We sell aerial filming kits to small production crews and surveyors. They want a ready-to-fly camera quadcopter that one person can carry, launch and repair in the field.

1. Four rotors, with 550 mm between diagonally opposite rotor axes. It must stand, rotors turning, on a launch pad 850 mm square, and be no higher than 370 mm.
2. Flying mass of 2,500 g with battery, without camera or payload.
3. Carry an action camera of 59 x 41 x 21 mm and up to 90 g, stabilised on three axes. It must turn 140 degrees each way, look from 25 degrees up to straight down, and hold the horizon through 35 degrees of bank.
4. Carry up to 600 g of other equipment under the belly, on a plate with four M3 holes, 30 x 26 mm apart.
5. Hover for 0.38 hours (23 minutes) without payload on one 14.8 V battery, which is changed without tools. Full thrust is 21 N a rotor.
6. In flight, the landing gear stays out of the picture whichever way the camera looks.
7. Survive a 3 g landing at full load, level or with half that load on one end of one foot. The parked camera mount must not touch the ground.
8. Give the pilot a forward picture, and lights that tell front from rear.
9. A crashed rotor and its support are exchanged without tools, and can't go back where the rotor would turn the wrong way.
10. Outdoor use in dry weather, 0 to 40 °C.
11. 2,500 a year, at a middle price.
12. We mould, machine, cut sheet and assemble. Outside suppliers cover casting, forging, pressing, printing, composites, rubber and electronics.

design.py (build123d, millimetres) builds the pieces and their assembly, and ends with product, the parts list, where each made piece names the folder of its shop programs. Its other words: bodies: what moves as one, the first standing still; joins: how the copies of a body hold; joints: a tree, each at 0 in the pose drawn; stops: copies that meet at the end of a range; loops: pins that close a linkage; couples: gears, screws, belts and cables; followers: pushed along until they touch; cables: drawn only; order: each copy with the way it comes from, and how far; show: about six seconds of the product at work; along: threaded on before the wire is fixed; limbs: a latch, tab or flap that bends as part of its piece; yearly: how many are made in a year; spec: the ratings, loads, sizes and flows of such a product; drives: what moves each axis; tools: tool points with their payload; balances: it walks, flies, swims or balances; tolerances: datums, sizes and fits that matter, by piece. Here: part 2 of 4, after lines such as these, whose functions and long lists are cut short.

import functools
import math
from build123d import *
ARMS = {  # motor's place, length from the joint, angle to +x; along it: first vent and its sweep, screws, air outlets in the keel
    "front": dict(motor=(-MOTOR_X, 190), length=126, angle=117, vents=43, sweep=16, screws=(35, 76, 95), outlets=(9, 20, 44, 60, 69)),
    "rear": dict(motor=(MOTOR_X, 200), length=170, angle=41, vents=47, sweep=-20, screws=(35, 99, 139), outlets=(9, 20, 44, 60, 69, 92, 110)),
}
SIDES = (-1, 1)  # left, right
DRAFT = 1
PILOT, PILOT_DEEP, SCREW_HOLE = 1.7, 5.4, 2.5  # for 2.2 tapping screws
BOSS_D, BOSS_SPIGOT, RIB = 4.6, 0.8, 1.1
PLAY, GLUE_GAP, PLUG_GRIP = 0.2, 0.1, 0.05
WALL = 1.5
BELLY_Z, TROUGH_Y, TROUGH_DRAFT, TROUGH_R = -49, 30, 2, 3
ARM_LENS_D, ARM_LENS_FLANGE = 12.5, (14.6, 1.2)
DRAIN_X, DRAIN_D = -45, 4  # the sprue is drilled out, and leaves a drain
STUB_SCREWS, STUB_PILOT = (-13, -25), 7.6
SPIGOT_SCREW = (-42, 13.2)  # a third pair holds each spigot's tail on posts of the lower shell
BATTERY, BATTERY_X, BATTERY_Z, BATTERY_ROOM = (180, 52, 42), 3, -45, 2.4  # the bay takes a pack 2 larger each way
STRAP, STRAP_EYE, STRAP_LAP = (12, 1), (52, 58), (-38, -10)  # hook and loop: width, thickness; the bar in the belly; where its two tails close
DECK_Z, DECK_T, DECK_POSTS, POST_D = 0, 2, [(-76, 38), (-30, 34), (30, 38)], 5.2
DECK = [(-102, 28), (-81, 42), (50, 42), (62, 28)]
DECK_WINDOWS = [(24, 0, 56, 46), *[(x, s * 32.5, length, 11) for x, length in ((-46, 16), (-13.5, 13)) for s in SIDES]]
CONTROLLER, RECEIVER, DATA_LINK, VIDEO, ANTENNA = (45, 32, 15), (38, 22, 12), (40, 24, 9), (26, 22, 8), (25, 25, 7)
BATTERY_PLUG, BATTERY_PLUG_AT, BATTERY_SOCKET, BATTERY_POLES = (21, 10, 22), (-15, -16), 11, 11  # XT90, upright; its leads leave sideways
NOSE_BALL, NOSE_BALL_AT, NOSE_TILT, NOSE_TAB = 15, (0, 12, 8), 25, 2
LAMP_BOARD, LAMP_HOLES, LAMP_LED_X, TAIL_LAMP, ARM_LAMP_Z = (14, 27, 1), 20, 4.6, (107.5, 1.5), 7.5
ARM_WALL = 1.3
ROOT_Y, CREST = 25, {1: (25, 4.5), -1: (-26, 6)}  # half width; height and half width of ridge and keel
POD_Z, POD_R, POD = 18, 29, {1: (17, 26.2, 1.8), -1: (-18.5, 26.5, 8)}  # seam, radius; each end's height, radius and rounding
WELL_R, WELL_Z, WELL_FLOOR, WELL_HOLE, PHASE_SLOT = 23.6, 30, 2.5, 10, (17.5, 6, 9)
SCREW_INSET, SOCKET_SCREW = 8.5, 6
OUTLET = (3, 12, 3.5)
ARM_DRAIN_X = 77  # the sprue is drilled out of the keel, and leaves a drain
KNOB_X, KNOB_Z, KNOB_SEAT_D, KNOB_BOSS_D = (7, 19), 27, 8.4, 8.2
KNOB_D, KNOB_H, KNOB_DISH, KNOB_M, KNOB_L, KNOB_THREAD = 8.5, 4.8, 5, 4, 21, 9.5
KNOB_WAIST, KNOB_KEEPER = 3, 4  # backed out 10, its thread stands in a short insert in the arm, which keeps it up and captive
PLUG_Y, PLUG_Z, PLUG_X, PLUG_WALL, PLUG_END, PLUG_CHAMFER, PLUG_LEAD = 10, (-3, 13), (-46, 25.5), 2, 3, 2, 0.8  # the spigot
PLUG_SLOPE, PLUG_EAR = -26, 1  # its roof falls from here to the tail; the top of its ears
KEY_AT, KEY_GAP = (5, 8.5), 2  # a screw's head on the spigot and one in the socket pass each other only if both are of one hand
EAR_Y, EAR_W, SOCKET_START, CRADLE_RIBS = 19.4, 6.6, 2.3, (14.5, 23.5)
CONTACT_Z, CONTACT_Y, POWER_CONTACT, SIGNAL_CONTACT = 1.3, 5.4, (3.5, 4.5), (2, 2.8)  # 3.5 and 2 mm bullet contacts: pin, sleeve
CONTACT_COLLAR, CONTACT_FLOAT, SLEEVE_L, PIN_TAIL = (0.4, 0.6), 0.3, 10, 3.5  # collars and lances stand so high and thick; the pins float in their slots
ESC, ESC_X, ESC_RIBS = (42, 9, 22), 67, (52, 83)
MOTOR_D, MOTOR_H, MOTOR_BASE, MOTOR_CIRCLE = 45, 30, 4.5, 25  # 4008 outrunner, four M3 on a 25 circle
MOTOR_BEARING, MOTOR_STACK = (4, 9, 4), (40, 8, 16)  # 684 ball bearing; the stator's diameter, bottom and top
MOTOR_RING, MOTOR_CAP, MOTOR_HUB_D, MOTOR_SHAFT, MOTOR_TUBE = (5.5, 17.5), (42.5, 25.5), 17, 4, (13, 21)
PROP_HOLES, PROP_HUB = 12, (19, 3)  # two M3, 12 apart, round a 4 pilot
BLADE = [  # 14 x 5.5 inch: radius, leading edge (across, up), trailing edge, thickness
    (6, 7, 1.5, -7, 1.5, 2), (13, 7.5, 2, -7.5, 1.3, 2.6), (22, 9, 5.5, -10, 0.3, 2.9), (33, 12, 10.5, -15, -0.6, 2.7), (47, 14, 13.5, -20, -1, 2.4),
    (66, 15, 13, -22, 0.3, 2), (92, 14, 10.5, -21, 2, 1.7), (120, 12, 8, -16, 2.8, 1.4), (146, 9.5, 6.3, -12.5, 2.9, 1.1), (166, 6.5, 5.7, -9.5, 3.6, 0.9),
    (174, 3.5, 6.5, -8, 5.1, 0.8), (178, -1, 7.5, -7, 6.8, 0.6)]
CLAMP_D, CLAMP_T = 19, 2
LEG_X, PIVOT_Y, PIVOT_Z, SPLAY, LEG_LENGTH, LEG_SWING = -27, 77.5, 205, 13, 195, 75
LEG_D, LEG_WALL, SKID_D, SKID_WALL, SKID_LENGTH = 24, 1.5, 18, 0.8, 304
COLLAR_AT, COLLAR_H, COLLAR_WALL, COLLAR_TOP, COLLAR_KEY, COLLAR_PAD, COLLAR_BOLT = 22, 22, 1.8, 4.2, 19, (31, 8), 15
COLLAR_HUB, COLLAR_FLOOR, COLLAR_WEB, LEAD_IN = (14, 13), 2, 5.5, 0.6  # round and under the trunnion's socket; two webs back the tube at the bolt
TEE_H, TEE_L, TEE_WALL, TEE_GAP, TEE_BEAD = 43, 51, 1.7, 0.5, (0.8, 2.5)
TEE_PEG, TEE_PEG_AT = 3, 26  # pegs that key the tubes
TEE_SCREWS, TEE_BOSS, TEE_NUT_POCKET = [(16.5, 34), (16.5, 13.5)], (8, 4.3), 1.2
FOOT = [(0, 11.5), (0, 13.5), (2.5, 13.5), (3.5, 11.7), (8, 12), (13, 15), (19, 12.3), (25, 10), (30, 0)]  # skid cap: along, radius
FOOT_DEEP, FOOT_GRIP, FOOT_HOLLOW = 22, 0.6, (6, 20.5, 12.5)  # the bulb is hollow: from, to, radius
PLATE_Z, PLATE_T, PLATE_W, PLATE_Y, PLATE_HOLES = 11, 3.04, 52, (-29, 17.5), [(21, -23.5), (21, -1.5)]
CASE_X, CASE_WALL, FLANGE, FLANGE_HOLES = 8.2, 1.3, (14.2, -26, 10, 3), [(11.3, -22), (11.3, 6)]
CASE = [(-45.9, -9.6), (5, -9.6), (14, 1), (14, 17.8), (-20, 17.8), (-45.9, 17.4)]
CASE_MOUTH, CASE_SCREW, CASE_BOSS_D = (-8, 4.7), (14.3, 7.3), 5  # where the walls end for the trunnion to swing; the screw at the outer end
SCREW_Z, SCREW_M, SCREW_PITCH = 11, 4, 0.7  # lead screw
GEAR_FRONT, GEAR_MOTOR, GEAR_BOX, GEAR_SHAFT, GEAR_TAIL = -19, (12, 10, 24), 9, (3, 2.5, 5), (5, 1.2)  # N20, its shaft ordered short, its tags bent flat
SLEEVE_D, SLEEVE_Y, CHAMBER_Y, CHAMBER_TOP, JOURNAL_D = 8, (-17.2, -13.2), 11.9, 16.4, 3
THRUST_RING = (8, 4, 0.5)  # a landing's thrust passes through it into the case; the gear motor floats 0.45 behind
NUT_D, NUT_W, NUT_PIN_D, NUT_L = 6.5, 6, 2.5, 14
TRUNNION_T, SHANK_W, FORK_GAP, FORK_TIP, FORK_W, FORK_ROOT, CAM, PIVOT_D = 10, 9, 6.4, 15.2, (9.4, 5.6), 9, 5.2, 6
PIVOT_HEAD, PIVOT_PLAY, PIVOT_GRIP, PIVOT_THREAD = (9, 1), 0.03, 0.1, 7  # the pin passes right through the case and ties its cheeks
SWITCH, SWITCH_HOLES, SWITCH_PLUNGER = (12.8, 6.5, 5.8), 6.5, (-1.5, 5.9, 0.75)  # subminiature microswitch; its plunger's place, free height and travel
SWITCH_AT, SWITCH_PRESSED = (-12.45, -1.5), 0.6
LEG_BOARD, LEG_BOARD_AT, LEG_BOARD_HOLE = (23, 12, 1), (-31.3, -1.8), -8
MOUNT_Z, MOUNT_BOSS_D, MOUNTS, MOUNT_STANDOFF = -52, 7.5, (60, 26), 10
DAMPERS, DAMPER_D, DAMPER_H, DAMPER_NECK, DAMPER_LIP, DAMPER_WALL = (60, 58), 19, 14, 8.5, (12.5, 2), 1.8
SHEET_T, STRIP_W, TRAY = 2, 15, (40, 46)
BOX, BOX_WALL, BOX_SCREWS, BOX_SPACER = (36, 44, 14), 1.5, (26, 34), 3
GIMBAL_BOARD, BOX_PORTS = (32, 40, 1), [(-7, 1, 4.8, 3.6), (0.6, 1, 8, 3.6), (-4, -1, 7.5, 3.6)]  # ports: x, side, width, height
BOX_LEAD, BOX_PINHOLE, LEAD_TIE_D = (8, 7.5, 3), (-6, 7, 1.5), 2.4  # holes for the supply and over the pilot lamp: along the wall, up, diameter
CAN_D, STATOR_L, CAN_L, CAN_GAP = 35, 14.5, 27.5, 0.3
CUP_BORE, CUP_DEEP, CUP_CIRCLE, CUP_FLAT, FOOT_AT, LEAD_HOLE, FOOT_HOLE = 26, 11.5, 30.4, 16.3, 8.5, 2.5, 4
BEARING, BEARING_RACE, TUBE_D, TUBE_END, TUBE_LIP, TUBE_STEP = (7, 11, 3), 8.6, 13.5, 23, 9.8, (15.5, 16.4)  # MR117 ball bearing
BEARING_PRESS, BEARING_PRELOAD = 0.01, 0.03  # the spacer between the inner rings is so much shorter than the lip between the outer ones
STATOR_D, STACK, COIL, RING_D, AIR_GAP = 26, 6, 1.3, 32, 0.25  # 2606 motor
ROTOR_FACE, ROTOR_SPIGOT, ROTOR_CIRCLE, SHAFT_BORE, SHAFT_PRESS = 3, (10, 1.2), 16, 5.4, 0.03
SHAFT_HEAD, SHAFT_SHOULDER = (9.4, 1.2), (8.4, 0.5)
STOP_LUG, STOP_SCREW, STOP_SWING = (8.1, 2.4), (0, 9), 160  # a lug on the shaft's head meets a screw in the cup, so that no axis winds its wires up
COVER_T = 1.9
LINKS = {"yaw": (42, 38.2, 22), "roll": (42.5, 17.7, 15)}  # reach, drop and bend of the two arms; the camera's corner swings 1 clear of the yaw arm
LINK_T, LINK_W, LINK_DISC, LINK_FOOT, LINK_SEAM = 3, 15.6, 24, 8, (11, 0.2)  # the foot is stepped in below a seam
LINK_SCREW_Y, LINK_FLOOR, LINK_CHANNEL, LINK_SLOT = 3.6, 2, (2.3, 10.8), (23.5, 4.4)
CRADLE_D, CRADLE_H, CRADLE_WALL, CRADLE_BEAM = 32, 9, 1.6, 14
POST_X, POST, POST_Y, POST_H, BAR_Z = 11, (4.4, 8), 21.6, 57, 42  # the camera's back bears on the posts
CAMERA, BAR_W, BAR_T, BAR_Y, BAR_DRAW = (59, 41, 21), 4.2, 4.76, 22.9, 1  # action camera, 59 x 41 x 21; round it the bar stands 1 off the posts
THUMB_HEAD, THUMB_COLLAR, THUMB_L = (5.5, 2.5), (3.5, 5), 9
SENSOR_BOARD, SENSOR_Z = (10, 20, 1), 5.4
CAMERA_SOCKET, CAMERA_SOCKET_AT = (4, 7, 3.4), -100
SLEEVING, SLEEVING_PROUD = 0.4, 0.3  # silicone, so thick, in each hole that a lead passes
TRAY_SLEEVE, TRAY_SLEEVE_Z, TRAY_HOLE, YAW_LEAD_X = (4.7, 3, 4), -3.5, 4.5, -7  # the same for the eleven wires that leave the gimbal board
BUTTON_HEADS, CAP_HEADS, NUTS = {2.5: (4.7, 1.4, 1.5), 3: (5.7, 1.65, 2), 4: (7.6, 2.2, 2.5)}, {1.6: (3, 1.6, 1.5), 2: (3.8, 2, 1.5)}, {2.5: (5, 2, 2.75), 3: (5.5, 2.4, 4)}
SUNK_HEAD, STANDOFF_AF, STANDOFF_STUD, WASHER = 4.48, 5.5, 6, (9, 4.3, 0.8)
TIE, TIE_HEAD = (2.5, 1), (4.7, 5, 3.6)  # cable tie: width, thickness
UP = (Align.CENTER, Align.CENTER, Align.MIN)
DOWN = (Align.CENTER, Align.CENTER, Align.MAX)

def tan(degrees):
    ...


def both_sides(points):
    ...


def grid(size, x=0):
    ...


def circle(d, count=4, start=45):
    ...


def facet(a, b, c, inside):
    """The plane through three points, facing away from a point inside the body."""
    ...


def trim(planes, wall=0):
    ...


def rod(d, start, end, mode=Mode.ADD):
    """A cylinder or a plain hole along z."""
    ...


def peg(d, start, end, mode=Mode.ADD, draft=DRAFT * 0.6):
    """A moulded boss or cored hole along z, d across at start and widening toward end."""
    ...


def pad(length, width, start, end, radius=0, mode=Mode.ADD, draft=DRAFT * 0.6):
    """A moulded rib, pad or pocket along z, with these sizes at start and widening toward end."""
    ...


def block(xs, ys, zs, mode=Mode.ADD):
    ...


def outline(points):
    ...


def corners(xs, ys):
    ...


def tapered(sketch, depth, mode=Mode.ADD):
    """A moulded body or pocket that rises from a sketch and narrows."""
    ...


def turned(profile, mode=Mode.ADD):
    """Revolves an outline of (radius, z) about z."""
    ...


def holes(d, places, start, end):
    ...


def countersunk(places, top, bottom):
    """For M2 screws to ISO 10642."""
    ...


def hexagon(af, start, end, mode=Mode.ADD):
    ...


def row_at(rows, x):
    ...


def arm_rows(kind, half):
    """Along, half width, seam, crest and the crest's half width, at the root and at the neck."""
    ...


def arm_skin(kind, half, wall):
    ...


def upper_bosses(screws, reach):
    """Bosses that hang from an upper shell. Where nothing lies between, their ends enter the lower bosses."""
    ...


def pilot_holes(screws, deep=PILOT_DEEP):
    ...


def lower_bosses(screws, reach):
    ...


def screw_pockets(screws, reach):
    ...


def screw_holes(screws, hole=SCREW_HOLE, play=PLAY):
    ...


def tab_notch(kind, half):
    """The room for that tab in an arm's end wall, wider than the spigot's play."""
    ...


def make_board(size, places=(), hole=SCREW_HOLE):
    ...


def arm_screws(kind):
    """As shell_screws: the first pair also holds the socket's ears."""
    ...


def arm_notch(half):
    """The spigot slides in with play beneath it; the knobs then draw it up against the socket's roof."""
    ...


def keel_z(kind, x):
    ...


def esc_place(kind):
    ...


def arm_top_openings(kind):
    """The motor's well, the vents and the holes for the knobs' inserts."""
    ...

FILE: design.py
@functools.cache
def make_arm_top(kind):
    length, screws, socket_top = ARMS[kind]["length"], arm_screws(kind), PLUG_Z[1] + PLUG_WALL
    floor = WELL_Z - WELL_FLOOR
    with BuildPart() as inner:
        add(upper_bosses(screws, 30))
        with Locations(*[(x, 0) for x in KNOB_X]):
            peg(KNOB_BOSS_D, socket_top, KNOB_Z + 2)
        for x in ESC_RIBS:
            with Locations((x, 0)):
                pad(RIB, 8, (esc_place(kind) * Pos(x + 3 - ESC_X, 0, ESC[2] / 2)).position.Z + PLAY, WELL_Z + 10)
        with Locations((length, 0)):
            peg(2 * (POD_R - ARM_WALL - 0.6), floor, WELL_Z + 10, draft=2 * DRAFT)
            with PolarLocations((POD_R + WELL_HOLE / 2) / 2 + 0.5, 3, -90, 270):  # ribs under the motor
                pad(POD_R - WELL_HOLE / 2 - 2, RIB, floor - 4, floor + 1)
        add(arm_skin(kind, 1, ARM_WALL * 0.7), mode=Mode.INTERSECT)
    with BuildPart() as top:
        add(arm_skin(kind, 1, 0))
        with Locations(*[(x, 0) for x in KNOB_X]):
            peg(KNOB_SEAT_D, KNOB_Z, CREST[1][0] - 3, draft=8)
        add(arm_skin(kind, 1, ARM_WALL), mode=Mode.SUBTRACT)
        add(inner.part)
        add([arm_top_openings(kind), pilot_holes(screws), arm_notch(1), tab_notch(kind, 1)], mode=Mode.SUBTRACT)
        with Locations(*[(x, 0) for x in KNOB_X]):
            peg(KNOB_M + 0.4, KNOB_Z - KNOB_KEEPER, socket_top - 1, Mode.SUBTRACT)
        with Locations((length, 0)):
            rod(WELL_HOLE, floor - 1, WELL_Z + 1, Mode.SUBTRACT)
            with Locations(*circle(MOTOR_CIRCLE)):
                rod(3.3, floor - 1, WELL_Z + 1, Mode.SUBTRACT)
            with Locations((-PHASE_SLOT[0], 0)):
                pad(*PHASE_SLOT[1:], WELL_Z + 1, floor - 1, radius=2, mode=Mode.SUBTRACT, draft=DRAFT)
    return top.part


def pod_floor():
    return POD_Z + POD[-1][0]


@functools.cache
def arm_bottom_openings(kind):
    """Screw pockets and the air outlets in the keel."""
    with BuildPart() as part:
        add(screw_pockets(arm_screws(kind), 30))
        for x in ARMS[kind]["outlets"]:
            keel = keel_z(kind, x)
            with Locations((x, 0)):
                pad(*OUTLET[:2], keel + OUTLET[2], keel - 2, radius=1, draft=2 * DRAFT)
    return part.part


@functools.cache
def make_arm_bottom(kind, drilled=True):
    length, screws = ARMS[kind]["length"], arm_screws(kind)
    lamp = [(length - LAMP_LED_X, s * LAMP_HOLES / 2) for s in SIDES]
    with BuildPart() as inner:
        for x in ESC_RIBS:
            with Locations((x, 0)):
                pad(RIB, 2 * ROOT_Y, row_at(arm_rows(kind, -1), x)[2] - 5, CREST[-1][0])
        with Locations(esc_place(kind)):
            pad(ESC[0] + 4, ESC[1] + PLAY, -ESC[2] / 2, ESC[2] / 2, mode=Mode.SUBTRACT, draft=DRAFT)
        with Locations(*[(x, 0) for x in CRADLE_RIBS]):
            pad(RIB, 2 * ROOT_Y, PLUG_Z[0] - PLAY, CREST[-1][0])
        with Locations((socket_end() - PLUG_END / 2, 0)):  # its teeth close the slots under the pins
            pad(RIB, 2 * PLUG_Y - 4, PLUG_Z[0] - PLAY, CREST[-1][0])
            for y, pin, _ in contacts():
                with Locations((0, y)):
                    pad(RIB - 0.1, pin, CONTACT_Z - pin / 2 - CONTACT_FLOAT, PLUG_Z[0] - PLAY)
        add(lower_bosses(screws, 28))
        with Locations(*lamp):
            peg(BOSS_D, ARM_LAMP_Z, pod_floor())
        add(arm_skin(kind, -1, ARM_WALL * 0.7), mode=Mode.INTERSECT)
    with BuildPart() as bottom:
        add(arm_skin(kind, -1, 0))
        add(arm_skin(kind, -1, ARM_WALL), mode=Mode.SUBTRACT)
        add(inner.part)
        add([arm_bottom_openings(kind), screw_holes(screws), arm_notch(-1), tab_notch(kind, -1)], mode=Mode.SUBTRACT)
        with Locations(*lamp):
            rod(PILOT, pod_floor() + ARM_WALL, ARM_LAMP_Z + 1, Mode.SUBTRACT)
        with Locations((length, 0)):
            rod(ARM_LENS_D + 0.1, pod_floor() - 1, pod_floor() + ARM_WALL + 1, Mode.SUBTRACT)
        if drilled:
            holes(DRAIN_D, [(ARM_DRAIN_X, 0)], CREST[-1][0], keel_z(kind, ARM_DRAIN_X) + ARM_WALL + 1)
    return bottom.part


def make_front_arm_top():
    return make_arm_top("front")


def make_front_arm_bottom():
    return make_arm_bottom("front")


def make_rear_arm_top():
    return make_arm_top("rear")


def make_rear_arm_bottom():
    return make_arm_bottom("rear")


def make_arm_lens():
    with BuildPart() as lens:
        rod(ARM_LENS_D, -ARM_WALL, 0)
        rod(ARM_LENS_FLANGE[0], 0, ARM_LENS_FLANGE[1])
        chamfer(lens.edges().group_by(Axis.Z)[0], 0.4)
    return lens.part


def saddle(start, end, grow):
    """The spigot's section, grown by so much, from start to end along the arm."""
    low, top, y = PLUG_Z[0], PLUG_Z[1] + grow - PLAY * (grow > 0), PLUG_Y + grow
    with BuildPart() as part:
        with Locations(((start + end) / 2, 0)):
            lean = 2 * (top - low) * tan(DRAFT)
            pad(end - start - lean, 2 * y - lean, top, low, draft=DRAFT)
        chamfer([e for e in part.edges().group_by(Axis.Z)[-1] if abs((e % 0.5).X) > 0.9], PLUG_CHAMFER + grow * 0.6 - PLAY * 2 * (grow == PLAY))
    return part.part


def contacts():
    """Across, pin and sleeve diameter: plus, signal, minus."""
    return [(-CONTACT_Y, *POWER_CONTACT), (0, *SIGNAL_CONTACT), (CONTACT_Y, *POWER_CONTACT)]


def key_place(x, side):
    """On the end wall at x of a spigot or a socket; z points out along the arm."""
    y, z = KEY_AT
    return Plane((x - (z - PLUG_Z[0]) * tan(DRAFT), side * y, z), x_dir=(0, 1, 0), z_dir=(1, 0, tan(DRAFT))).location


def key_holes(x):
    with Locations(*[key_place(x, s) for s in SIDES]):
        rod(PILOT, -PLUG_END - 1, 1, Mode.SUBTRACT)


def spigot_room():
    return saddle(PLUG_X[0] - 3, PLUG_X[1] - PLUG_END, -PLUG_WALL)


def make_arm_spigot(drilled=True):
    (tail, nose), (screw_x, screw_y) = PLUG_X, SPIGOT_SCREW
    with BuildPart() as spigot:
        add(saddle(*PLUG_X, 0))
        chamfer([e for e in spigot.faces().sort_by(Axis.X)[-1].edges() if e.center().Z > PLUG_Z[0] + 1], PLUG_LEAD)
        trim([facet((PLUG_SLOPE, -1, PLUG_Z[1]), (PLUG_SLOPE, 1, PLUG_Z[1]), (tail, 0, PLUG_EAR + 1), (0, 0, 0))])
        with Locations((sum(STUB_SCREWS) / 2, 0)):
            pad(STUB_SCREWS[0] - STUB_SCREWS[1] + EAR_W, 2 * EAR_Y, PLUG_EAR, PLUG_Z[0], radius=2)
        with Locations((screw_x, 0)):
            pad(EAR_W, 2 * screw_y + EAR_W - 1, PLUG_EAR, PLUG_Z[0], radius=2)
        add(spigot_room(), mode=Mode.SUBTRACT)
        with Locations(*[(x, 0) for x in KNOB_X]):
            peg(8.4, PLUG_Z[1] - 8.5, PLUG_Z[1] - 1)
            rod(KNOB_M + 1, PLUG_Z[0], PLUG_Z[1], Mode.SUBTRACT)
        holes(SCREW_HOLE, both_sides([SPIGOT_SCREW, *[(x, ROOT_Y - SCREW_INSET) for x in STUB_SCREWS]]), PLUG_Z[0], PLUG_EAR)
        if drilled:
            key_holes(nose)
            for y, _, sleeve in contacts():
                with Locations(Plane.YZ * Pos(y, CONTACT_Z)):
                    rod(sleeve + 0.1, nose - PLUG_END - 0.6, nose + 1, Mode.SUBTRACT)
    return spigot.part


def socket_room():
    return saddle(SOCKET_START - 3, PLUG_X[1] + KEY_GAP, PLAY)


def socket_end():
    return PLUG_X[1] + KEY_GAP + PLUG_END


def pin_slots():
    """Open below; the pins' waists float in them."""
    with BuildPart() as part:
        with BuildSketch(Plane.YZ.offset(socket_end() - PLUG_END - 1)):
            for y, pin, _ in contacts():
                r, deep = pin / 2 + CONTACT_FLOAT, CONTACT_Z - PLUG_Z[0]
                with Locations((y, CONTACT_Z)):
                    Circle(r)
                    Polygon((r, 0), (-r, 0), (-r - deep * tan(DRAFT), -deep), (r + deep * tan(DRAFT), -deep), align=None)
        extrude(amount=PLUG_END + 2)
    return part.part


def make_arm_socket(drilled=True):
    with BuildPart() as socket:
        add(saddle(SOCKET_START, socket_end(), PLUG_WALL + PLAY))
        with Locations((SOCKET_SCREW, 0)):
            pad(EAR_W, 2 * EAR_Y, 0, PLUG_Z[0], radius=2)
        add([socket_room(), pin_slots()], mode=Mode.SUBTRACT)
        with Locations(*[(x, 0) for x in KNOB_X]):
            rod(KNOB_M + 0.4, 0, PLUG_Z[1] + PLUG_WALL, Mode.SUBTRACT)
        with Locations(*both_sides([(SOCKET_SCREW, ROOT_Y - SCREW_INSET)])):
            rod(SCREW_HOLE, PLUG_Z[0], 0, Mode.SUBTRACT)
        if drilled:
            key_holes(socket_end())
    return socket.part


def make_knob():
    with BuildPart() as knob:
        rod(KNOB_D, 0, KNOB_H)
        rod(KNOB_WAIST, KNOB_THREAD - KNOB_L, 0)
        rod(KNOB_M, -KNOB_L, KNOB_THREAD - KNOB_L)
        chamfer([knob.edges().group_by(Axis.Z)[k][0] for k in (0, -1)], 0.5)
        rod(KNOB_DISH, KNOB_H - 1, KNOB_H, Mode.SUBTRACT)
    return knob.part


def make_propeller_clamp():
    with BuildPart() as clamp:
        rod(CLAMP_D, 0, CLAMP_T)
        chamfer(clamp.edges().group_by(Axis.Z)[-1], 0.5)
        rod(MOTOR_SHAFT + 0.1, 0, CLAMP_T, Mode.SUBTRACT)
        with Locations(*circle(PROP_HOLES, 2, 0)):
            rod(3.2, 0, CLAMP_T, Mode.SUBTRACT)
    return clamp.part


# ---------------------------------------------------------------- legs; in the retract's pieces x runs outward, y up and z along the pivot
FORK_ANGLE = 90 - LEG_SWING / 2
NUT_TRAVEL = SCREW_Z / tan(FORK_ANGLE)  # each way from the middle
FORK_SLOT = NUT_PIN_D + 0.1
LEG_BOARD_SCREW = (LEG_BOARD_AT[0] + LEG_BOARD_HOLE, LEG_BOARD_AT[1])
SLEEVE_BORE = GEAR_FRONT + GEAR_SHAFT[2] - SLEEVE_Y[0] + 0.1
SHANK_TAPER = COLLAR_KEY * tan(DRAFT * 0.6)  # the trunnion's shank has the draft of the collar's socket
LEG_TUBE_TOP = COLLAR_AT + COLLAR_TOP
LEG_TUBE_FOOT = SKID_D / 2 + 1  # above the skid's axis


def retract_rooms():
    """What is hollow in a half of a retract's case."""
    back, floor, motor = CASE[0][0] + CASE_WALL, CASE[0][1] + CASE_WALL, GEAR_MOTOR[1] / 2 + 0.15
    over_switch, bay_top = SWITCH_AT[1] + SWITCH[0] / 2 + 0.5, SCREW_Z - motor - 1.2
    (x, y), end = CASE_MOUTH, CASE_SCREW[0] + CASE_BOSS_D
    chamber = [(-CHAMBER_Y, floor), (x, floor), (x, -12), (end, -12), (end, y), (CHAMBER_Y, y), (CHAMBER_Y, CHAMBER_TOP), (-CHAMBER_Y, CHAMBER_TOP)]
    bay = [(back, floor), (-9, floor), (-9, over_switch), (GEAR_FRONT, over_switch), (GEAR_FRONT, bay_top), (back, bay_top)]
    with BuildPart() as rooms:
        tapered(outline(chamber), TRUNNION_T / 2 + PLAY)
        tapered(outline(bay), CASE_X - CASE_WALL)
        tapered(outline(corners((back - 0.05, GEAR_FRONT + 0.1), (SCREW_Z - motor, SCREW_Z + motor))), GEAR_MOTOR[0] / 2 + 0.05)
        rod(PIVOT_D - PIVOT_GRIP, 0, CASE_X)
        block((back, back + 3), (0, SCREW_Z), (0, 2))  # for the motor's leads
        with Locations(Plane.YZ * Pos(SCREW_Z, 0)):
            rod(SLEEVE_D + 0.6, SLEEVE_Y[0] - THRUST_RING[2], SLEEVE_Y[1] + 0.15)
            rod(SCREW_M + PLAY, GEAR_FRONT, -CHAMBER_Y + 1)
            rod(JOURNAL_D + PLAY, CHAMBER_Y - 1, end)
        with BuildSketch():  # the nut's pins run in this groove, and stop at its ends
            with Locations((0, SCREW_Z)):
                SlotCenterToCenter(2 * NUT_TRAVEL - PLAY, NUT_PIN_D + PLAY)
        extrude(amount=NUT_L / 2 + 0.15)
        with Locations(Plane.XZ * Pos(LEG_BOARD_AT[0], 0, -floor)):  # the lead comes in from below
            rod(3, -0.5, CASE_WALL + 0.5)
    return rooms.part


def make_retract_half(side):
    """The case (1) takes the screws' threads, the cover (-1) their heads."""
    deep, seat = CASE_X - CASE_WALL, PLATE_Z + PLATE_T
    with BuildPart() as half:
        tapered(outline(CASE), CASE_X)
        with Locations(CASE_SCREW):
            peg(CASE_BOSS_D, CASE_X, 0)
        block(FLANGE[1:3], (seat, seat + FLANGE[3]), (CASE_X - 1, FLANGE[0]))
        with Locations(*[Plane.XZ * Pos(x, z, -seat - FLANGE[3] / 2) for z, x in FLANGE_HOLES]):  # slots for the flange's screws
            Cylinder(1.35, FLANGE[3], mode=Mode.SUBTRACT)
            Box(2.7, 4, FLANGE[3], align=(Align.CENTER, Align.MIN, Align.CENTER), mode=Mode.SUBTRACT)
        add(retract_rooms(), mode=Mode.SUBTRACT)
        with Locations(*[(SWITCH_AT[0], SWITCH_AT[1] + s * SWITCH_HOLES / 2) for s in SIDES]):  # pegs for the switch
            peg(3.4, SWITCH[2] / 2, deep + 0.5)
            rod(1.9, 0.3, SWITCH[2] / 2)
        with Locations(LEG_BOARD_SCREW):
            peg(BOSS_D, LEG_BOARD[2] / 2, deep + 0.5)
        holes(PILOT if side > 0 else SCREW_HOLE, [LEG_BOARD_SCREW, CASE_SCREW], 0, CASE_X)
        if side < 0:
            mirror(about=Plane.XY, mode=Mode.REPLACE)
    return half.part


def make_retract_case():
    return make_retract_half(1)


def make_retract_cover():
    return make_retract_half(-1)


def plate_holes(rows):
    return [(s * x, y) for x, y in rows for s in SIDES]


def make_retract_plate(drilled=True):
    with BuildPart() as plate:
        with BuildSketch() as sketch:
            Polygon(*corners((-PLATE_W / 2, PLATE_W / 2), PLATE_Y), align=None)
            fillet(sketch.vertices(), 4)
            Polygon(*corners((-CASE_X - 0.3, CASE_X + 0.3), (PLATE_Y[0], CASE[3][0] + 0.3)), align=None, mode=Mode.SUBTRACT)
        extrude(amount=PLATE_T)
        holes(3.3, plate_holes(PLATE_HOLES), 0, PLATE_T)
        if drilled:
            holes(2.5, plate_holes(FLANGE_HOLES), 0, PLATE_T)
    return plate.part


def trunnion_outline():
    """The shank hangs along -y; the fork and the switch's cam lie at the fork's angle."""
    turn, end = FORK_ANGLE - SPLAY, -COLLAR_AT - COLLAR_KEY
    with BuildSketch() as sketch:
        Circle(CAM)
        flank = [(SHANK_W / 2 - SHANK_TAPER, end), (SHANK_W / 2, -COLLAR_AT), (SHANK_W / 2, 0)]
        Polygon(*flank, *[(-u, v) for u, v in flank[::-1]], align=None)
        chamfer(sketch.vertices().group_by(Axis.Y)[0], LEAD_IN)
        with Locations(Rot(0, 0, turn)):
            prong = [(FORK_ROOT, FORK_W[0] / 2), (FORK_TIP, FORK_W[1] / 2)]
            Polygon((-CAM, CAM), (-CAM, 0), (0, -CAM), *[(u, -v) for u, v in prong], *prong[::-1], (CAM, CAM), align=None)
        face = sketch.face()
        fillet([v for v in sketch.vertices() if sum(face.is_inside(Vector(v) + Vector(*p)) for p in circle(0.2, 24, 1)) > 12], 1.7)
    return sketch.sketch


def make_trunnion():
    with BuildPart() as trunnion:
        extrude(trunnion_outline(), amount=TRUNNION_T / 2, both=True)
        trim([Plane((0, -COLLAR_AT, s * TRUNNION_T / 2), z_dir=(0, -SHANK_TAPER, s * COLLAR_KEY)) for s in SIDES])
        with BuildSketch():
            with Locations(Rot(0, 0, FORK_ANGLE - SPLAY) * Pos(FORK_ROOT + FORK_TIP / 2, 0)):
                SlotOverall(FORK_TIP, FORK_SLOT)
        extrude(amount=TRUNNION_T, both=True, mode=Mode.SUBTRACT)
        with Locations(Rot(0, 0, FORK_ANGLE - SPLAY) * Pos(CAM + FORK_TIP / 2, 1)):  # the nut lies between the fork's cheeks
            Box(FORK_TIP, 2 * CAM + 2, FORK_GAP, mode=Mode.SUBTRACT)
        rod(PIVOT_D, -TRUNNION_T, TRUNNION_T, Mode.SUBTRACT)
        holes(3.1, [(0, -COLLAR_AT - COLLAR_BOLT)], -TRUNNION_T, TRUNNION_T)
    return trunnion.part


def pivot_pin_profile():
    r, (head, high), end = (PIVOT_D - PIVOT_PLAY) / 2, PIVOT_HEAD, 2 * CASE_X - 0.05
    return [(head / 2, -high), (head / 2, 0), (r, 0), (r, end - 0.3), (r - 0.3, end)]


def make_pivot_pin():
    profile = pivot_pin_profile()
    start, end = profile[0][1], profile[-1][1]
    with BuildPart() as pin:
        turned([(0, start), *profile, (0, end)])
        rod(3.3, start, end, Mode.SUBTRACT)
        rod(4, end - PIVOT_THREAD, end, Mode.SUBTRACT)
    return pin.part


def lead_screw_profile():
    sleeve, thread, end = SLEEVE_Y[1] - SLEEVE_Y[0], CHAMBER_Y - 0.1 - SLEEVE_Y[0], CASE[3][0] - SLEEVE_Y[0]
    r, journal = SCREW_M / 2, JOURNAL_D / 2
    return [(SLEEVE_D / 2, 0), (SLEEVE_D / 2, sleeve), (r, sleeve), (r, thread - 0.5), (journal, thread), (journal, end - 0.3), (journal - 0.3, end)]


def make_lead_screw():
    profile = lead_screw_profile()
    with BuildPart() as screw:
        turned([(0, 0), *profile, (0, profile[-1][1])])
        rod(GEAR_SHAFT[0] + 0.1, 0, SLEEVE_BORE, Mode.SUBTRACT)
        with Locations(Plane.XZ * Pos(0, profile[1][1] / 2)):
            rod(2, -SLEEVE_D, 0, Mode.SUBTRACT)
    return screw.part


def make_lead_nut():
    with BuildPart() as nut:
        rod(NUT_PIN_D, -NUT_L / 2, NUT_L / 2)
        chamfer(nut.edges().filter_by(GeomType.CIRCLE), 0.2)
        rod(NUT_D, -NUT_W / 2, NUT_W / 2)
        with Locations(Plane.YZ):
            rod(SCREW_M, -NUT_D, NUT_D, Mode.SUBTRACT)
    return nut.part


def make_leg_board():
    return make_board(LEG_BOARD, [(LEG_BOARD_HOLE, 0)])


def collar_seat():
    return -COLLAR_KEY - COLLAR_FLOOR


def collar_socket():
    with BuildPart() as part:
        pad(TRUNNION_T - 2 * SHANK_TAPER, SHANK_W - 2 * SHANK_TAPER, -COLLAR_KEY, 0)
        pad(TRUNNION_T - 0.1, SHANK_W - 0.1, -LEAD_IN, 0, draft=45)
    return part.part


def make_collar(drilled=True):
    lean, bore = COLLAR_H * tan(DRAFT * 0.6), LEG_D - 2 * LEG_WALL
    with BuildPart() as webs:
        peg(bore - 0.5, collar_seat(), -COLLAR_TOP)
        chamfer(webs.edges().group_by(Axis.Z)[0], LEAD_IN)
        pad(bore + 1, COLLAR_WEB, collar_seat(), -COLLAR_TOP, mode=Mode.INTERSECT)
    with BuildPart() as collar:
        peg(LEG_D + 2 * COLLAR_WALL, 0, -COLLAR_H)
        chamfer(collar.edges().group_by(Axis.Z)[-1], 0.6)
        pad(COLLAR_PAD[0] - lean * 0.6, COLLAR_PAD[1], 6 - COLLAR_BOLT, -COLLAR_H)
        peg(LEG_D + PLAY + 0.05, -COLLAR_TOP, -COLLAR_H, Mode.SUBTRACT)
        peg(LEG_D + PLAY, LEAD_IN - COLLAR_H + 0.3, -COLLAR_H, Mode.SUBTRACT, 40)
        pad(*COLLAR_HUB, collar_seat(), -COLLAR_TOP, radius=2)
        add(webs.part)
        add(collar_socket(), mode=Mode.SUBTRACT)
        if drilled:
            with Locations(Plane.YZ * Pos(0, -COLLAR_BOLT)):
                rod(3.1, -LEG_D, LEG_D, Mode.SUBTRACT)
    return collar.part


def leg_tube_length():
    return LEG_LENGTH - LEG_TUBE_TOP - LEG_TUBE_FOOT


def make_leg_tube():
    with BuildPart() as tube:
        rod(LEG_D, -leg_tube_length(), 0)
        rod(LEG_D - 2 * LEG_WALL, -leg_tube_length(), 0, Mode.SUBTRACT)
        with Locations(Plane.YZ * Pos(0, COLLAR_TOP - COLLAR_BOLT)):
            rod(3.1, -LEG_D, LEG_D, Mode.SUBTRACT)
        with Locations(Plane.XZ * Pos(0, TEE_PEG_AT + LEG_TUBE_TOP - LEG_LENGTH)):
            rod(TEE_PEG + 0.1, -LEG_D, LEG_D, Mode.SUBTRACT)
    return tube.part


def make_skid_tube():
    with BuildPart() as tube:
        Cylinder(SKID_D / 2, SKID_LENGTH)
        Cylinder(SKID_D / 2 - SKID_WALL, SKID_LENGTH, mode=Mode.SUBTRACT)
        with Locations(Plane.XZ):
            rod(TEE_PEG + 0.1, -SKID_D, SKID_D, Mode.SUBTRACT)
    return tube.part


def beaded(bore, end):
    """The end of a sleeve of the T joint, from the bead's foot to the bore."""
    r, (high, wide) = bore / 2 + TEE_WALL, TEE_BEAD
    return [(r, end - wide - high), (r + high, end - wide), (r + high, end - 0.4), (bore / 2 - 0.5, end), (0, end)]


def tee_bores():
    with BuildPart() as bores:
        with Locations(Rot(-90, 0, 0)):
            turned([(0, 0), (SKID_D / 2 - 1.5, 0), (LEG_D / 2 - 1.2, LEG_TUBE_FOOT - 0.2), (LEG_D / 2, LEG_TUBE_FOOT), (LEG_D / 2, TEE_H + 1), (0, TEE_H + 1)])
        with Locations(Plane.YZ):
            rod(SKID_D, -TEE_L / 2 - 1, TEE_L / 2 + 1)
    return bores.part


def make_tee_half():
    (x, _), (_, low) = TEE_SCREWS
    skid = beaded(SKID_D, TEE_L / 2)
    with BuildPart() as half:
        with Locations(Rot(-90, 0, 0)):
            turned([(0, 0), (SKID_D / 2 + 1, 0), (LEG_D / 2 + TEE_WALL, LEG_TUBE_FOOT + 2), *beaded(LEG_D, TEE_H)])
        with Locations(Plane.YZ):
            turned([*[(r, -z) for r, z in skid[::-1]], *skid])
        web = [(x + 5.5, SKID_D / 2), (x + 5.5, low - 2), (x, low + 5), (x, TEE_H - 4)]
        extrude(outline([*web, *[(-u, v) for u, v in web[::-1]]]), amount=TEE_GAP / 2 + TEE_WALL)
        with Locations(*plate_holes(TEE_SCREWS)):
            peg(TEE_BOSS[0], TEE_BOSS[1] + TEE_NUT_POCKET, 0)
            rod(2.7, 0, TEE_BOSS[1], Mode.SUBTRACT)
            with Locations(Rot(0, 0, 30)):  # holds a nut, or takes a screw's head
                hexagon(NUTS[2.5][0] + PLAY, TEE_BOSS[1], TEE_BOSS[1] + TEE_NUT_POCKET, Mode.SUBTRACT)
        add(tee_bores(), mode=Mode.SUBTRACT)
        for y, d in ((0, SKID_D), (TEE_PEG_AT, LEG_D)):
            with Locations((0, y)):
                rod(TEE_PEG, d / 2 - 2, d / 2 + 0.5)
        split(bisect_by=Plane.XY.offset(TEE_GAP / 2))
    return half.part


def skid_cap_bore():
    bore, (start, end, hollow) = (SKID_D - FOOT_GRIP) / 2, FOOT_HOLLOW
    middle = (start + end) / 2
    with BuildPart() as part:
        turned([(0, -20), (bore, -20), (bore, start), (hollow, middle - 1), (hollow, middle + 1), (bore, end), (bore, FOOT_DEEP), (bore - 1.5, FOOT_DEEP), (3, FOOT_DEEP + 4.5), (0, FOOT_DEEP + 5)])
    return part.part

def make_skid_cap():
    mouth, *rim, neck = [(r, z) for z, r in FOOT[:4]]
    bulb, nose, tip = [(r, z) for z, r in FOOT[3:-2]], FOOT[-2][::-1], FOOT[-1][::-1]
    with BuildPart() as cap:
        with BuildSketch(Plane.XZ) as section:
            with BuildLine():
                Polyline(tip, (0, 0), mouth, *rim, neck)
                Spline(*bulb, nose, tip, tangents=((-0.2, 1), (-1, 0)))
            make_face()
            fillet(section.vertices().filter_by_position(Axis.X, rim[0][0] - 0.1, rim[0][0] + 0.1), 0.9)
        revolve(axis=Axis.Z)
        add(skid_cap_bore(), mode=Mode.SUBTRACT)
    return cap.part


# ---------------------------------------------------------------- gimbal; in a joint's pieces z runs from the stator cup's back to the rotor's face
BEARING_Z = (CUP_DEEP, TUBE_END - BEARING[2])
ROTOR_FLOOR = CAN_L - ROTOR_FACE
SHAFT_BACK = CUP_DEEP - SHAFT_SHOULDER[1] - SHAFT_HEAD[1]
SPACER = (SHAFT_SHOULDER[0], BEARING[0] + 0.1)
SPACER_L = {"bearing": ROTOR_FLOOR - TUBE_END, "inner": BEARING_Z[1] - BEARING_Z[0] - BEARING[2] - BEARING_PRELOAD}
STATOR_LEADS, CUP_THREAD, BAR_THREAD = (-9.5, 0), 4.5, 7


def make_damper():
    r, neck, (lip, lip_h), top = DAMPER_D / 2, DAMPER_NECK / 2, DAMPER_LIP, DAMPER_H / 2
    bore = neck - DAMPER_WALL
    with BuildPart() as damper:
        with BuildSketch(Plane.XZ):
            with BuildLine():
                end = [(lip / 2 + 0.5, top - 2), (lip / 2 + 0.5, top), (neck, top), (neck, top + SHEET_T), (lip / 2, top + SHEET_T), (lip / 2, top + SHEET_T + lip_h / 2),
                       (neck + 0.5, top + SHEET_T + lip_h), (bore, top + SHEET_T + lip_h), (bore, top - 2), (lip / 2 - 1, top - 3)]
                Polyline(end)
                Polyline([(u, -v) for u, v in end])
                for (u, v), waist in ((end[0], r), (end[-1], r - DAMPER_WALL)):
                    ThreePointArc((u, v), (waist, 0), (u, -v))
            make_face()
        revolve(axis=Axis.Z)
    return damper.part


def make_damper_strip():
    with BuildPart() as strip:
        with BuildSketch():
            SlotCenterToCenter(DAMPERS[1], STRIP_W, rotation=90)
        extrude(amount=SHEET_T)
        holes(DAMPER_NECK, both_sides([(0, DAMPERS[1] / 2)]), 0, SHEET_T)
        holes(3.2, both_sides([(0, MOUNTS[1] / 2)]), 0, SHEET_T)
    return strip.part


def make_damper_plate():
    with BuildPart() as plate:
        with BuildSketch() as sketch:
            Rectangle(*TRAY)
            for x, y in grid(DAMPERS):
                with Locations(Pos(x, y) * Rot(0, 0, math.degrees(math.atan2(y * 0.8, x))) * Pos(-10, 0)):
                    SlotCenterToCenter(20, STRIP_W)
            fillet([v for v in sketch.vertices() if abs(v.X) < TRAY[0] / 2 + 0.01 and abs(v.Y) < TRAY[1] / 2 + 0.01], 5)
        extrude(amount=SHEET_T)
        for d, places in ((DAMPER_NECK, grid(DAMPERS)), (TRAY_HOLE, [(0, 0), (YAW_LEAD_X, 0)]), (SCREW_HOLE, grid(BOX_SCREWS)), (2.2, circle(CUP_CIRCLE))):
            holes(d, places, 0, SHEET_T)
    return plate.part


def box_port(x, side, width, height):
    """A window for a plug, from inside the box outward."""
    with BuildPart() as part:
        with Locations(Pos(x, 0, BOX_SPACER + GIMBAL_BOARD[2] + height / 2) * Rot(-side * 90, 0, 0)):
            pad(width, height, BOX[1] / 2 - BOX_WALL - 0.3, BOX[1] / 2 + 1, draft=DRAFT)
    return part.part


def box_room():
    with BuildPart() as part:
        pad(BOX[0] - 2 * BOX_WALL - 0.2, BOX[1] - 2 * BOX_WALL - 0.2, BOX[2] - BOX_WALL, 0, radius=0.6)
    return part.part


def box_holes():
    """Where each starts on the outside, with z pointing out, and its diameter."""
    (x, z, lead), (y, up, pinhole) = BOX_LEAD, BOX_PINHOLE
    return [(Pos(x, BOX[1] / 2, z) * Rot(-90, 0, 0), lead), (Pos(-BOX[0] / 2, y, up) * Rot(0, -90, 0), pinhole)]


def make_gimbal_box(drilled=True):
    with BuildPart() as box:
        pad(BOX[0] - 0.2, BOX[1] - 0.2, BOX[2], 0, radius=2)
        fillet(box.edges().group_by(Axis.Z)[-1], 1)
        add(box_room(), mode=Mode.SUBTRACT)
        with Locations(*grid(BOX_SCREWS)):
            peg(BOSS_D, BOX_SPACER + GIMBAL_BOARD[2], BOX[2] - 1, draft=DRAFT)
            peg(PILOT - 0.15, BOX[2] - BOX_WALL, 0, Mode.SUBTRACT, 0.8)
        add([box_port(*port) for port in BOX_PORTS], mode=Mode.SUBTRACT)
        if drilled:
            for place, d in box_holes():
                with Locations(place):
                    rod(d, -BOX_WALL - 0.4, 1, Mode.SUBTRACT)
    return box.part


def make_gimbal_board():
    return make_board(GIMBAL_BOARD, grid(BOX_SCREWS))


def make_sensor_board():
    return make_board(SENSOR_BOARD)


def stator_cup_profile():
    r, tube, bore, lip, (step, step_z) = CAN_D / 2, TUBE_D / 2, (BEARING[1] - BEARING_PRESS) / 2, TUBE_LIP / 2, TUBE_STEP
    outside = [(r - 0.4, 0), (r, 0.4), (r, STATOR_L), (step / 2, STATOR_L), (step / 2, step_z), (tube, step_z), (tube, TUBE_END - 0.3), (tube - 0.3, TUBE_END)]
    front = [(bore + 0.3, TUBE_END), (bore, TUBE_END - 0.3), (bore, BEARING_Z[1]), (lip, BEARING_Z[1])]
    back = [(CUP_BORE / 2, 0), (CUP_BORE / 2, CUP_DEEP), (bore + 0.3, CUP_DEEP), (bore, CUP_DEEP + 0.3), (bore, CUP_DEEP + BEARING[2]), (lip, CUP_DEEP + BEARING[2])]
    return outside, front, back


def make_stator_cup():
    outside, front, back = stator_cup_profile()
    with BuildPart() as cup:
        turned([*outside, *front, *back[::-1]])
        block((CUP_FLAT, CAN_D), (-CAN_D, CAN_D), (FOOT_AT - LINK_FOOT / 2 - 0.4, STATOR_L), Mode.SUBTRACT)  # the arm's foot sits here
        holes(2, circle(CUP_CIRCLE), 0, CUP_THREAD)
        holes(LEAD_HOLE, [STATOR_LEADS], CUP_DEEP, STATOR_L)
        holes(2, [STOP_SCREW], CUP_DEEP, STATOR_L)
        with Locations(Plane.YZ * Pos(0, FOOT_AT)):
            holes(1.6, [(s * LINK_SCREW_Y, 0) for s in SIDES], CUP_BORE / 2 - 2, CAN_D)
            rod(FOOT_HOLE, CUP_BORE / 2 - 2, CAN_D, Mode.SUBTRACT)
    return cup.part


def rotor_cup_profile():
    r, rim, (spigot, high), ring = CAN_D / 2, STATOR_L + CAN_GAP, ROTOR_SPIGOT, RING_D / 2
    outside = [(r, rim), (r, CAN_L - 0.4), (r - 0.4, CAN_L), (spigot / 2, CAN_L), (spigot / 2, CAN_L + high - 0.3), (spigot / 2 - 0.3, CAN_L + high)]
    inside = [(ring + 0.3, rim), (ring, rim + 0.3), (ring, TUBE_END), (ring - 1.5, TUBE_END), (ring - 1.5, ROTOR_FLOOR), ((BEARING[0] - SHAFT_PRESS) / 2, ROTOR_FLOOR)]
    return outside, inside


def make_rotor_cup():
    outside, inside = rotor_cup_profile()
    with BuildPart() as cup:
        turned([*outside, (inside[-1][0], outside[-1][1]), *inside[::-1]])
        holes(2, circle(ROTOR_CIRCLE, 4, 0), ROTOR_FLOOR, CAN_L)
    return cup.part


def hollow_shaft_profile():
    r, (shoulder, high), end = BEARING[0] / 2, SHAFT_SHOULDER, CAN_L + ROTOR_SPIGOT[1]
    return [(shoulder / 2, CUP_DEEP - high), (shoulder / 2, CUP_DEEP), (r, CUP_DEEP), (r, end - 0.3), (r - 0.3, end)]


def shaft_head_outline():
    reach, width = STOP_LUG
    with BuildSketch() as head:
        Rectangle(2 * reach, width, align=(Align.MIN, Align.CENTER))
        Circle(reach, mode=Mode.INTERSECT)
        Circle(SHAFT_HEAD[0] / 2)
        fillet(head.vertices().filter_by_position(Axis.X, 1, SHAFT_HEAD[0] / 2 - 0.01), 1.7)
    return head.sketch


def make_hollow_shaft():
    profile = hollow_shaft_profile()
    with BuildPart() as shaft:
        turned([(0, profile[0][1]), *profile, (0, profile[-1][1])])
        extrude(Pos(0, 0, SHAFT_BACK) * shaft_head_outline(), amount=SHAFT_HEAD[1], dir=(0, 0, 1))
        rod(SHAFT_BORE, SHAFT_BACK, profile[-1][1], Mode.SUBTRACT)
    return shaft.part


def make_sleeve(outside, bore, length):
    with BuildPart() as sleeve:
        rod(outside, 0, length)
        rod(bore, 0, length, Mode.SUBTRACT)
    return sleeve.part


def make_bearing_spacer():
    return make_sleeve(*SPACER, SPACER_L["bearing"])


def make_inner_spacer():
    """The rotor is pressed home against it, and not through the balls."""
    return make_sleeve(*SPACER, SPACER_L["inner"])


def make_motor_cover(drilled=True):
    with BuildPart() as cover:
        rod(CAN_D, 0, COVER_T)
        if drilled:
            countersunk(circle(CUP_CIRCLE), COVER_T, 0)
    return cover.part


def link_side(kind, filled=False):
    """A gimbal arm seen from the side: a strap from the rotor's face that bends and thickens into a foot; filled, only its outer side."""
    reach, drop, bend = LINKS[kind]
    outer, inner, lean = reach + LINK_FOOT / 2, reach - LINK_FOOT / 2, drop * tan(DRAFT)
    with BuildSketch(Plane.XZ) as side:
        inside = [(-2 * LINK_DISC, drop)] if filled else [(inner, drop), (inner - lean, LINK_T), (-2 * LINK_DISC, LINK_T)]
        Polygon((-2 * LINK_DISC, 0), (outer + lean, 0), (outer, drop), *inside, align=None)
        fillet(side.vertices().sort_by(Axis.X)[-1], bend)
        if not filled:
            fillet(side.vertices().sort_by_distance((inner, LINK_T, 0))[0], bend * 0.55)
    return side.sketch


def link_pocket(kind):
    """A channel in the outer side, for the heads of the foot's screws and for the leads."""
    (reach, drop, _), (back, width) = LINKS[kind], LINK_CHANNEL
    with BuildPart() as part:
        with Locations((reach - back + LINK_FOOT, 0)):
            pad(2 * LINK_FOOT, width, drop - LINK_FLOOR, -1, radius=1.5, draft=1.6 * DRAFT)
        fillet(part.edges().group_by(Axis.Z)[-1], 0.8)
    return part.part


def make_link(kind, drilled=True):
    (reach, drop, _), (seam, step), (slot, width) = LINKS[kind], LINK_SEAM, LINK_SLOT
    with BuildPart() as link:
        with BuildSketch() as plan:
            Circle(LINK_DISC / 2)
            Rectangle(reach + LINK_FOOT, LINK_W, align=(Align.MIN, Align.CENTER))
            fillet(plan.vertices().filter_by_position(Axis.X, 1, LINK_DISC / 2), 6)
        extrude(amount=drop - seam, taper=DRAFT)
        with Locations((reach, 0)):
            pad(4 * LINK_FOOT, LINK_W - 2 * (step + drop * tan(DRAFT)), drop, drop - seam, draft=DRAFT)
        extrude(link_side(kind), amount=LINK_DISC, both=True, mode=Mode.INTERSECT)
        add(link_pocket(kind), mode=Mode.SUBTRACT)
        with Locations((slot / 2, 0)):  # the leads lie in this slot, and pass to the outer side
            pad(slot, width, 0, LINK_T + 2, radius=1.5, mode=Mode.SUBTRACT, draft=6 * DRAFT)
        peg(ROTOR_SPIGOT[0] - 1.2, 0, LINK_T, Mode.SUBTRACT, 6 * DRAFT)
        if drilled:
            rod(ROTOR_SPIGOT[0] + 0.1, 0, LINK_T, Mode.SUBTRACT)
            countersunk(circle(ROTOR_CIRCLE), LINK_T, 0)
            holes(1.8, both_sides([(reach, LINK_SCREW_Y)]), drop - LINK_FLOOR - 0.5, drop)
            holes(FOOT_HOLE, [(reach, 0)], drop - LINK_FLOOR - 0.5, drop)
    return link.part


def make_yaw_arm():
    return make_link("yaw")


def make_roll_arm():
    return make_link("roll")


def post_face(way):
    """The front (-1) or the back (1) of a post, where the clamp bar meets it."""
    return POST_X + way * (POST[0] / 2 - (BAR_Z - BAR_T / 2) * tan(DRAFT * 0.6))


def beam_underside():
    end = POST_Y + POST[1] / 2 + 1
    return [(-end, CRADLE_H - 1), (1 - CRADLE_D / 2, 0), (CRADLE_D / 2 - 1, 0), (end, CRADLE_H - 1)]


def cradle_room():
    with BuildPart() as part:
        peg(CRADLE_D - 2 * CRADLE_WALL - 0.2, CRADLE_H - CRADLE_WALL, 0)
        with Locations(Rot(0, 0, CAMERA_SOCKET_AT) * Pos(CRADLE_D / 2 - 1, 0)):
            pad(6, CAMERA_SOCKET[1] + 0.1, CAMERA_SOCKET[2], 0)
    return part.part


def make_cradle(drilled=True):
    lean, screws, under = 2 * tan(DRAFT * 0.6), circle(ROTOR_CIRCLE, 2, 0), beam_underside()
    with BuildPart() as cradle:
        with Locations((POST_X, 0)):
            pad(POST[0] - CRADLE_BEAM * lean, 2 * POST_Y + POST[1] - CRADLE_BEAM * lean, CRADLE_BEAM, 0)
        with Locations(*both_sides([(POST_X, POST_Y)])):
            pad(POST[0] - POST_H * lean, POST[1] - POST_H * lean, POST_H, 0)
        fillet(cradle.edges().group_by(Axis.Z)[-1].filter_by(Axis.X), 1.8)
        with BuildSketch(Plane.YZ):
            Polygon((under[0][0], -1), (under[-1][0], -1), *under[::-1], align=None)
        extrude(amount=CRADLE_D, mode=Mode.SUBTRACT)
        peg(CRADLE_D - CRADLE_H * lean, CRADLE_H, 0)
        add(cradle_room(), mode=Mode.SUBTRACT)
        with Locations(*screws):
            peg(BOSS_D, 0, CRADLE_H - 1, draft=DRAFT)
        with Locations(*both_sides([(0, SENSOR_BOARD[1] / 2 - 3)])):  # the sensor board is glued on these
            pad(SENSOR_BOARD[0] - 2, 2, SENSOR_Z + SENSOR_BOARD[2], CRADLE_H - 1)
        with Locations(screws[0]):  # clears the rear screw's head
            peg(SUNK_HEAD + 0.3, CRADLE_H, CRADLE_BEAM + 1, Mode.SUBTRACT)
        countersunk(screws, CRADLE_H, CRADLE_H - 2)
        with Locations(*screws):
            peg(2.2, CRADLE_H - 2, 0, Mode.SUBTRACT, DRAFT)
        if drilled:
            with Locations(Plane.YZ * Pos(0, BAR_Z)):
                holes(2.2, [(s * BAR_Y, 0) for s in SIDES], 0, CRADLE_D)
    return cradle.part


def make_clamp_bar(drilled=True):
    end, inner, deep = post_face(-1), BAR_Y - BAR_W / 2, CAMERA[2] - BAR_DRAW
    with BuildPart() as bar:
        with BuildSketch() as sketch:
            Polygon(*corners((end - deep - BAR_W, end), (-inner - BAR_W, inner + BAR_W)), align=None)
            fillet(sketch.vertices().group_by(Axis.X)[0], BAR_W)
            Polygon(*corners((end - deep, end), (-inner, inner)), align=None, mode=Mode.SUBTRACT)
            fillet(sketch.vertices().filter_by_position(Axis.X, end - deep - 0.1, end - deep + 0.1).filter_by_position(Axis.Y, -inner - 0.1, inner + 0.1), 1)
        extrude(amount=BAR_T)
        if drilled:
            with Locations(Plane.YZ * Pos(0, BAR_T / 2)):
                holes(2, [(s * BAR_Y, 0) for s in SIDES], end - BAR_THREAD, end)
    return bar.part


def thumb_screw_profile():
    (head, high), (collar, long) = THUMB_HEAD, THUMB_COLLAR
    return [(0.7, -THUMB_L), (1, 0.3 - THUMB_L), (1, 0), (collar / 2, 0), (collar / 2, long), (head / 2, long), (head / 2, long + high)]


def make_thumb_screw():
    profile = thumb_screw_profile()
    with BuildPart() as screw:
        turned([(0, profile[0][1]), *profile, (0, profile[-1][1])])
    return screw.part


# ---------------------------------------------------------------- bought units
def make_motor_base():
    (tube, top), (shaft, bearing, width) = MOTOR_TUBE, MOTOR_BEARING
    with BuildPart() as base:
        rod(MOTOR_CAP[0], 0, MOTOR_BASE)
        chamfer(base.edges().group_by(Axis.Z)[0], 0.8)
        rod(tube, 0, top)
        rod(bearing - 1.5, 0, top, Mode.SUBTRACT)
        rod(bearing, 0, width, Mode.SUBTRACT)
        rod(bearing, top - width, top, Mode.SUBTRACT)
        holes(3, circle(MOTOR_CIRCLE), 0, MOTOR_BASE)
        with PolarLocations(PHASE_SLOT[0] - 1, 4):
            pad(7, 10, 0, MOTOR_BASE, radius=3, mode=Mode.SUBTRACT, draft=0)
    return base.part


def make_windings(d, bore, low, high, teeth, coil):
    """A laminated stack with a coil on each tooth."""
    width = math.pi * d / teeth
    with BuildPart() as stator:
        rod(d * 0.62, low, high)
        with PolarLocations(0, teeth):
            block((d * 0.31, d / 2 - 1.1), (-width * 0.29, width * 0.29), (low - coil, high + coil))
            block((d * 0.28, d / 2), (-width * 0.12, width * 0.12), (low, high))
            block((d / 2 - 1, d / 2), (-width * 0.4, width * 0.4), (low, high))
        rod(d, low - coil, high + coil, Mode.INTERSECT)
        rod(bore, low - coil, high + coil, Mode.SUBTRACT)
    return stator.part


def make_motor_windings():
    return make_windings(MOTOR_STACK[0], MOTOR_TUBE[0], *MOTOR_STACK[1:], 18, 2.6)


def make_motor_bearing():
    return make_sleeve(MOTOR_BEARING[1], MOTOR_SHAFT + 0.04, MOTOR_BEARING[2])


def make_motor_bell():
    (low, high), (cap, top), r = MOTOR_RING, MOTOR_CAP, MOTOR_D / 2
    gap = MOTOR_STACK[0] / 2 + 0.3
    with BuildPart() as bell:
        turned([(gap, low), (r, low), (r, high), (cap / 2, high), (cap / 2, top - 2), (cap / 2 - 2, top), (gap - 2, top - 2.5), (gap - 0.6, high + 1.5), (gap, high)])
        rod(cap - 4, top - 2.5, top)
        with PolarLocations(MOTOR_D * 0.41, 6, 30):  # windows between the spokes
            pad(15, 10.5, high + 2.2, top + 1, radius=3, mode=Mode.SUBTRACT, draft=0)
        rod(MOTOR_HUB_D, top - 2.5, MOTOR_H)
        rod(MOTOR_SHAFT + 1.6, MOTOR_TUBE[1] + 0.05, top)
        rod(MOTOR_SHAFT, -1.5, MOTOR_H + PROP_HUB[1] + 1)
        rod(MOTOR_SHAFT + 3, -0.65, -0.05)  # the clip under the lower bearing
        holes(3, circle(PROP_HOLES, 2, 0), top - 2.5, MOTOR_H)
    return bell.part


def aerofoil(r, front_y, front_z, back_y, back_z, thick):
    front, chord = Vector(r, front_y, front_z), Vector(0, back_y - front_y, back_z - front_z)
    up = chord.cross(Vector(1, 0, 0)).normalized()
    camber = 0.02 * chord.length * (r > PROP_HUB[0])
    sides = [[front + chord * t + up * (way * thick * share / 2 + camber * 4 * t * (1 - t)) for t, share in ((0, 0), (0.06, 0.6), (0.3, 1), (0.65, 0.75), (0.93, 0.35), (1, 0))] for way in SIDES]
    return Wire([Edge.make_spline(points) for points in sides])


@functools.cache
def make_propeller(hand):
    """hand is 1 if it turns anticlockwise, seen from above."""
    blade = Solid.make_loft([aerofoil(*row) for row in BLADE])
    with BuildPart() as propeller:
        add([blade, Rot(0, 0, 180) * blade])
        rod(PROP_HUB[0] + 1, PROP_HUB[1], 9, Mode.SUBTRACT)
        rod(PROP_HUB[0], 0, PROP_HUB[1])
        rod(MOTOR_SHAFT + 0.05, 0, PROP_HUB[1], Mode.SUBTRACT)
        holes(3.1, circle(PROP_HOLES, 2, 0), 0, PROP_HUB[1])
        if hand < 0:
            mirror(about=Plane.XZ, mode=Mode.REPLACE)
    return propeller.part


def make_module(size, rounding=1.5):
    with BuildPart() as module:
        Box(*size, align=UP)
        fillet(module.edges().filter_by(Axis.Z), rounding)
    return module.part


def battery_socket():
    return Pos(BATTERY[0] / 2 - BATTERY_SOCKET, BATTERY_PLUG_AT[0], BATTERY_PLUG_AT[1] - BATTERY_Z) * Rot(0, 90, 0)


def make_battery():
    with BuildPart() as battery:
        Box(*BATTERY, align=UP)
        fillet(battery.edges().filter_by(Axis.X), 4)
        add(battery_socket() * make_module([size - PLUG_GRIP for size in BATTERY_PLUG]), mode=Mode.SUBTRACT)
    return battery.part


def make_battery_strap():
    """One tail is sewn round a bar in the belly, the other round the centre plate; they close behind the pack and draw it against its stops."""
    (width, t), rear, top, (x, _, length, _) = STRAP, BATTERY_X + BATTERY[0] / 2, BATTERY_Z + BATTERY[2], DECK_WINDOWS[0]
    bars = [(STRAP_EYE, (BELLY_Z, BELLY_Z + WALL)), ((x + length / 2, DECK[-1][0]), (DECK_Z, DECK_Z + DECK_T))]
    inner = [(STRAP_EYE[1], BELLY_Z + WALL + t), (rear - 4, BATTERY_Z), (rear, BATTERY_Z), (rear, top), (rear - 4, top), (DECK[-1][0], DECK_Z - t)]
    outer = [(STRAP_EYE[1] + t, BELLY_Z + WALL + PLAY), (rear - 4, BATTERY_Z - t), (rear + t, BATTERY_Z - t), (rear + t, top + t), (rear - 4, top + t), (DECK[-1][0] + t, DECK_Z)]
    with BuildPart() as strap:
        with BuildSketch(Plane.XZ):
            Polygon(*outer, *inner[::-1], align=None)
            Polygon(*corners((rear + t, rear + 2 * t), STRAP_LAP), align=None)
            for xs, zs in bars:
                Polygon(*corners((xs[0] - t, xs[1] + t), (zs[0] - t, zs[1] + t)), align=None)
                Polygon(*corners(xs, zs), align=None, mode=Mode.SUBTRACT)
        extrude(amount=width / 2, both=True)
    return strap.part


def make_cable_tie(across, high, rounding):
    """Drawn round a bundle that runs along x; its head stands on top, with the tail cut flush in its slot."""
    width, t = TIE
    with BuildPart() as tie:
        with Locations((0, 0, high / 2)):
            Box(*TIE_HEAD, align=UP)
            Box(width + 0.6, 2 * t, TIE_HEAD[2], align=UP, mode=Mode.SUBTRACT)
            Box(width, t, TIE_HEAD[2], align=UP)
        with BuildSketch(Plane.YZ):
            RectangleRounded(across + 2 * t, high + 2 * t, rounding + t)
            RectangleRounded(across, high, rounding, mode=Mode.SUBTRACT)
        extrude(amount=width / 2, both=True)
    return tie.part


def make_socket(size, plug, deep):
    with BuildPart() as socket:
        Box(*size, align=DOWN)
        with Locations((0, 0, deep - size[2])):
            Box(plug[0] - PLUG_GRIP, plug[1] - PLUG_GRIP, deep, align=DOWN, mode=Mode.SUBTRACT)
    return socket.part


def make_plug(size):
    with BuildPart() as plug:
        Box(*size, align=DOWN)
    return plug.part


def make_sleeving(hole, length):
    """It lines a hole from z = 0 to length, and stands proud at both ends."""
    with BuildPart() as sleeving:
        rod(hole + 0.1, -SLEEVING_PROUD, length + SLEEVING_PROUD)
        rod(hole + 0.1 - 2 * SLEEVING, -SLEEVING_PROUD, length + SLEEVING_PROUD, Mode.SUBTRACT)
    return sleeving.part


def make_satellite_receiver():
    with BuildPart() as receiver:
        Box(*ANTENNA[:2], 3, align=UP)
        Box(ANTENNA[0] - 4, ANTENNA[1] - 4, ANTENNA[2], align=UP)
    return receiver.part


def make_nose_camera():
    with BuildPart() as camera:
        with BuildSketch():
            with Locations((0, 5)):
                SlotCenterToCenter(10, 8, rotation=90)
        extrude(amount=NOSE_TAB)
        rod(SCREW_HOLE, 0, NOSE_TAB, Mode.SUBTRACT)
        with Locations(Pos(*NOSE_BALL_AT) * Rot(-NOSE_TILT, 0, 0)):
            Sphere(NOSE_BALL / 2)
            turned([(0, 0), (5.5, 0), (5.5, 7.5), (6.8, 7.5), (6.8, 11.5), (6, 12), (4, 12), (3.6, 11), (0, 11.8)])
    return camera.part
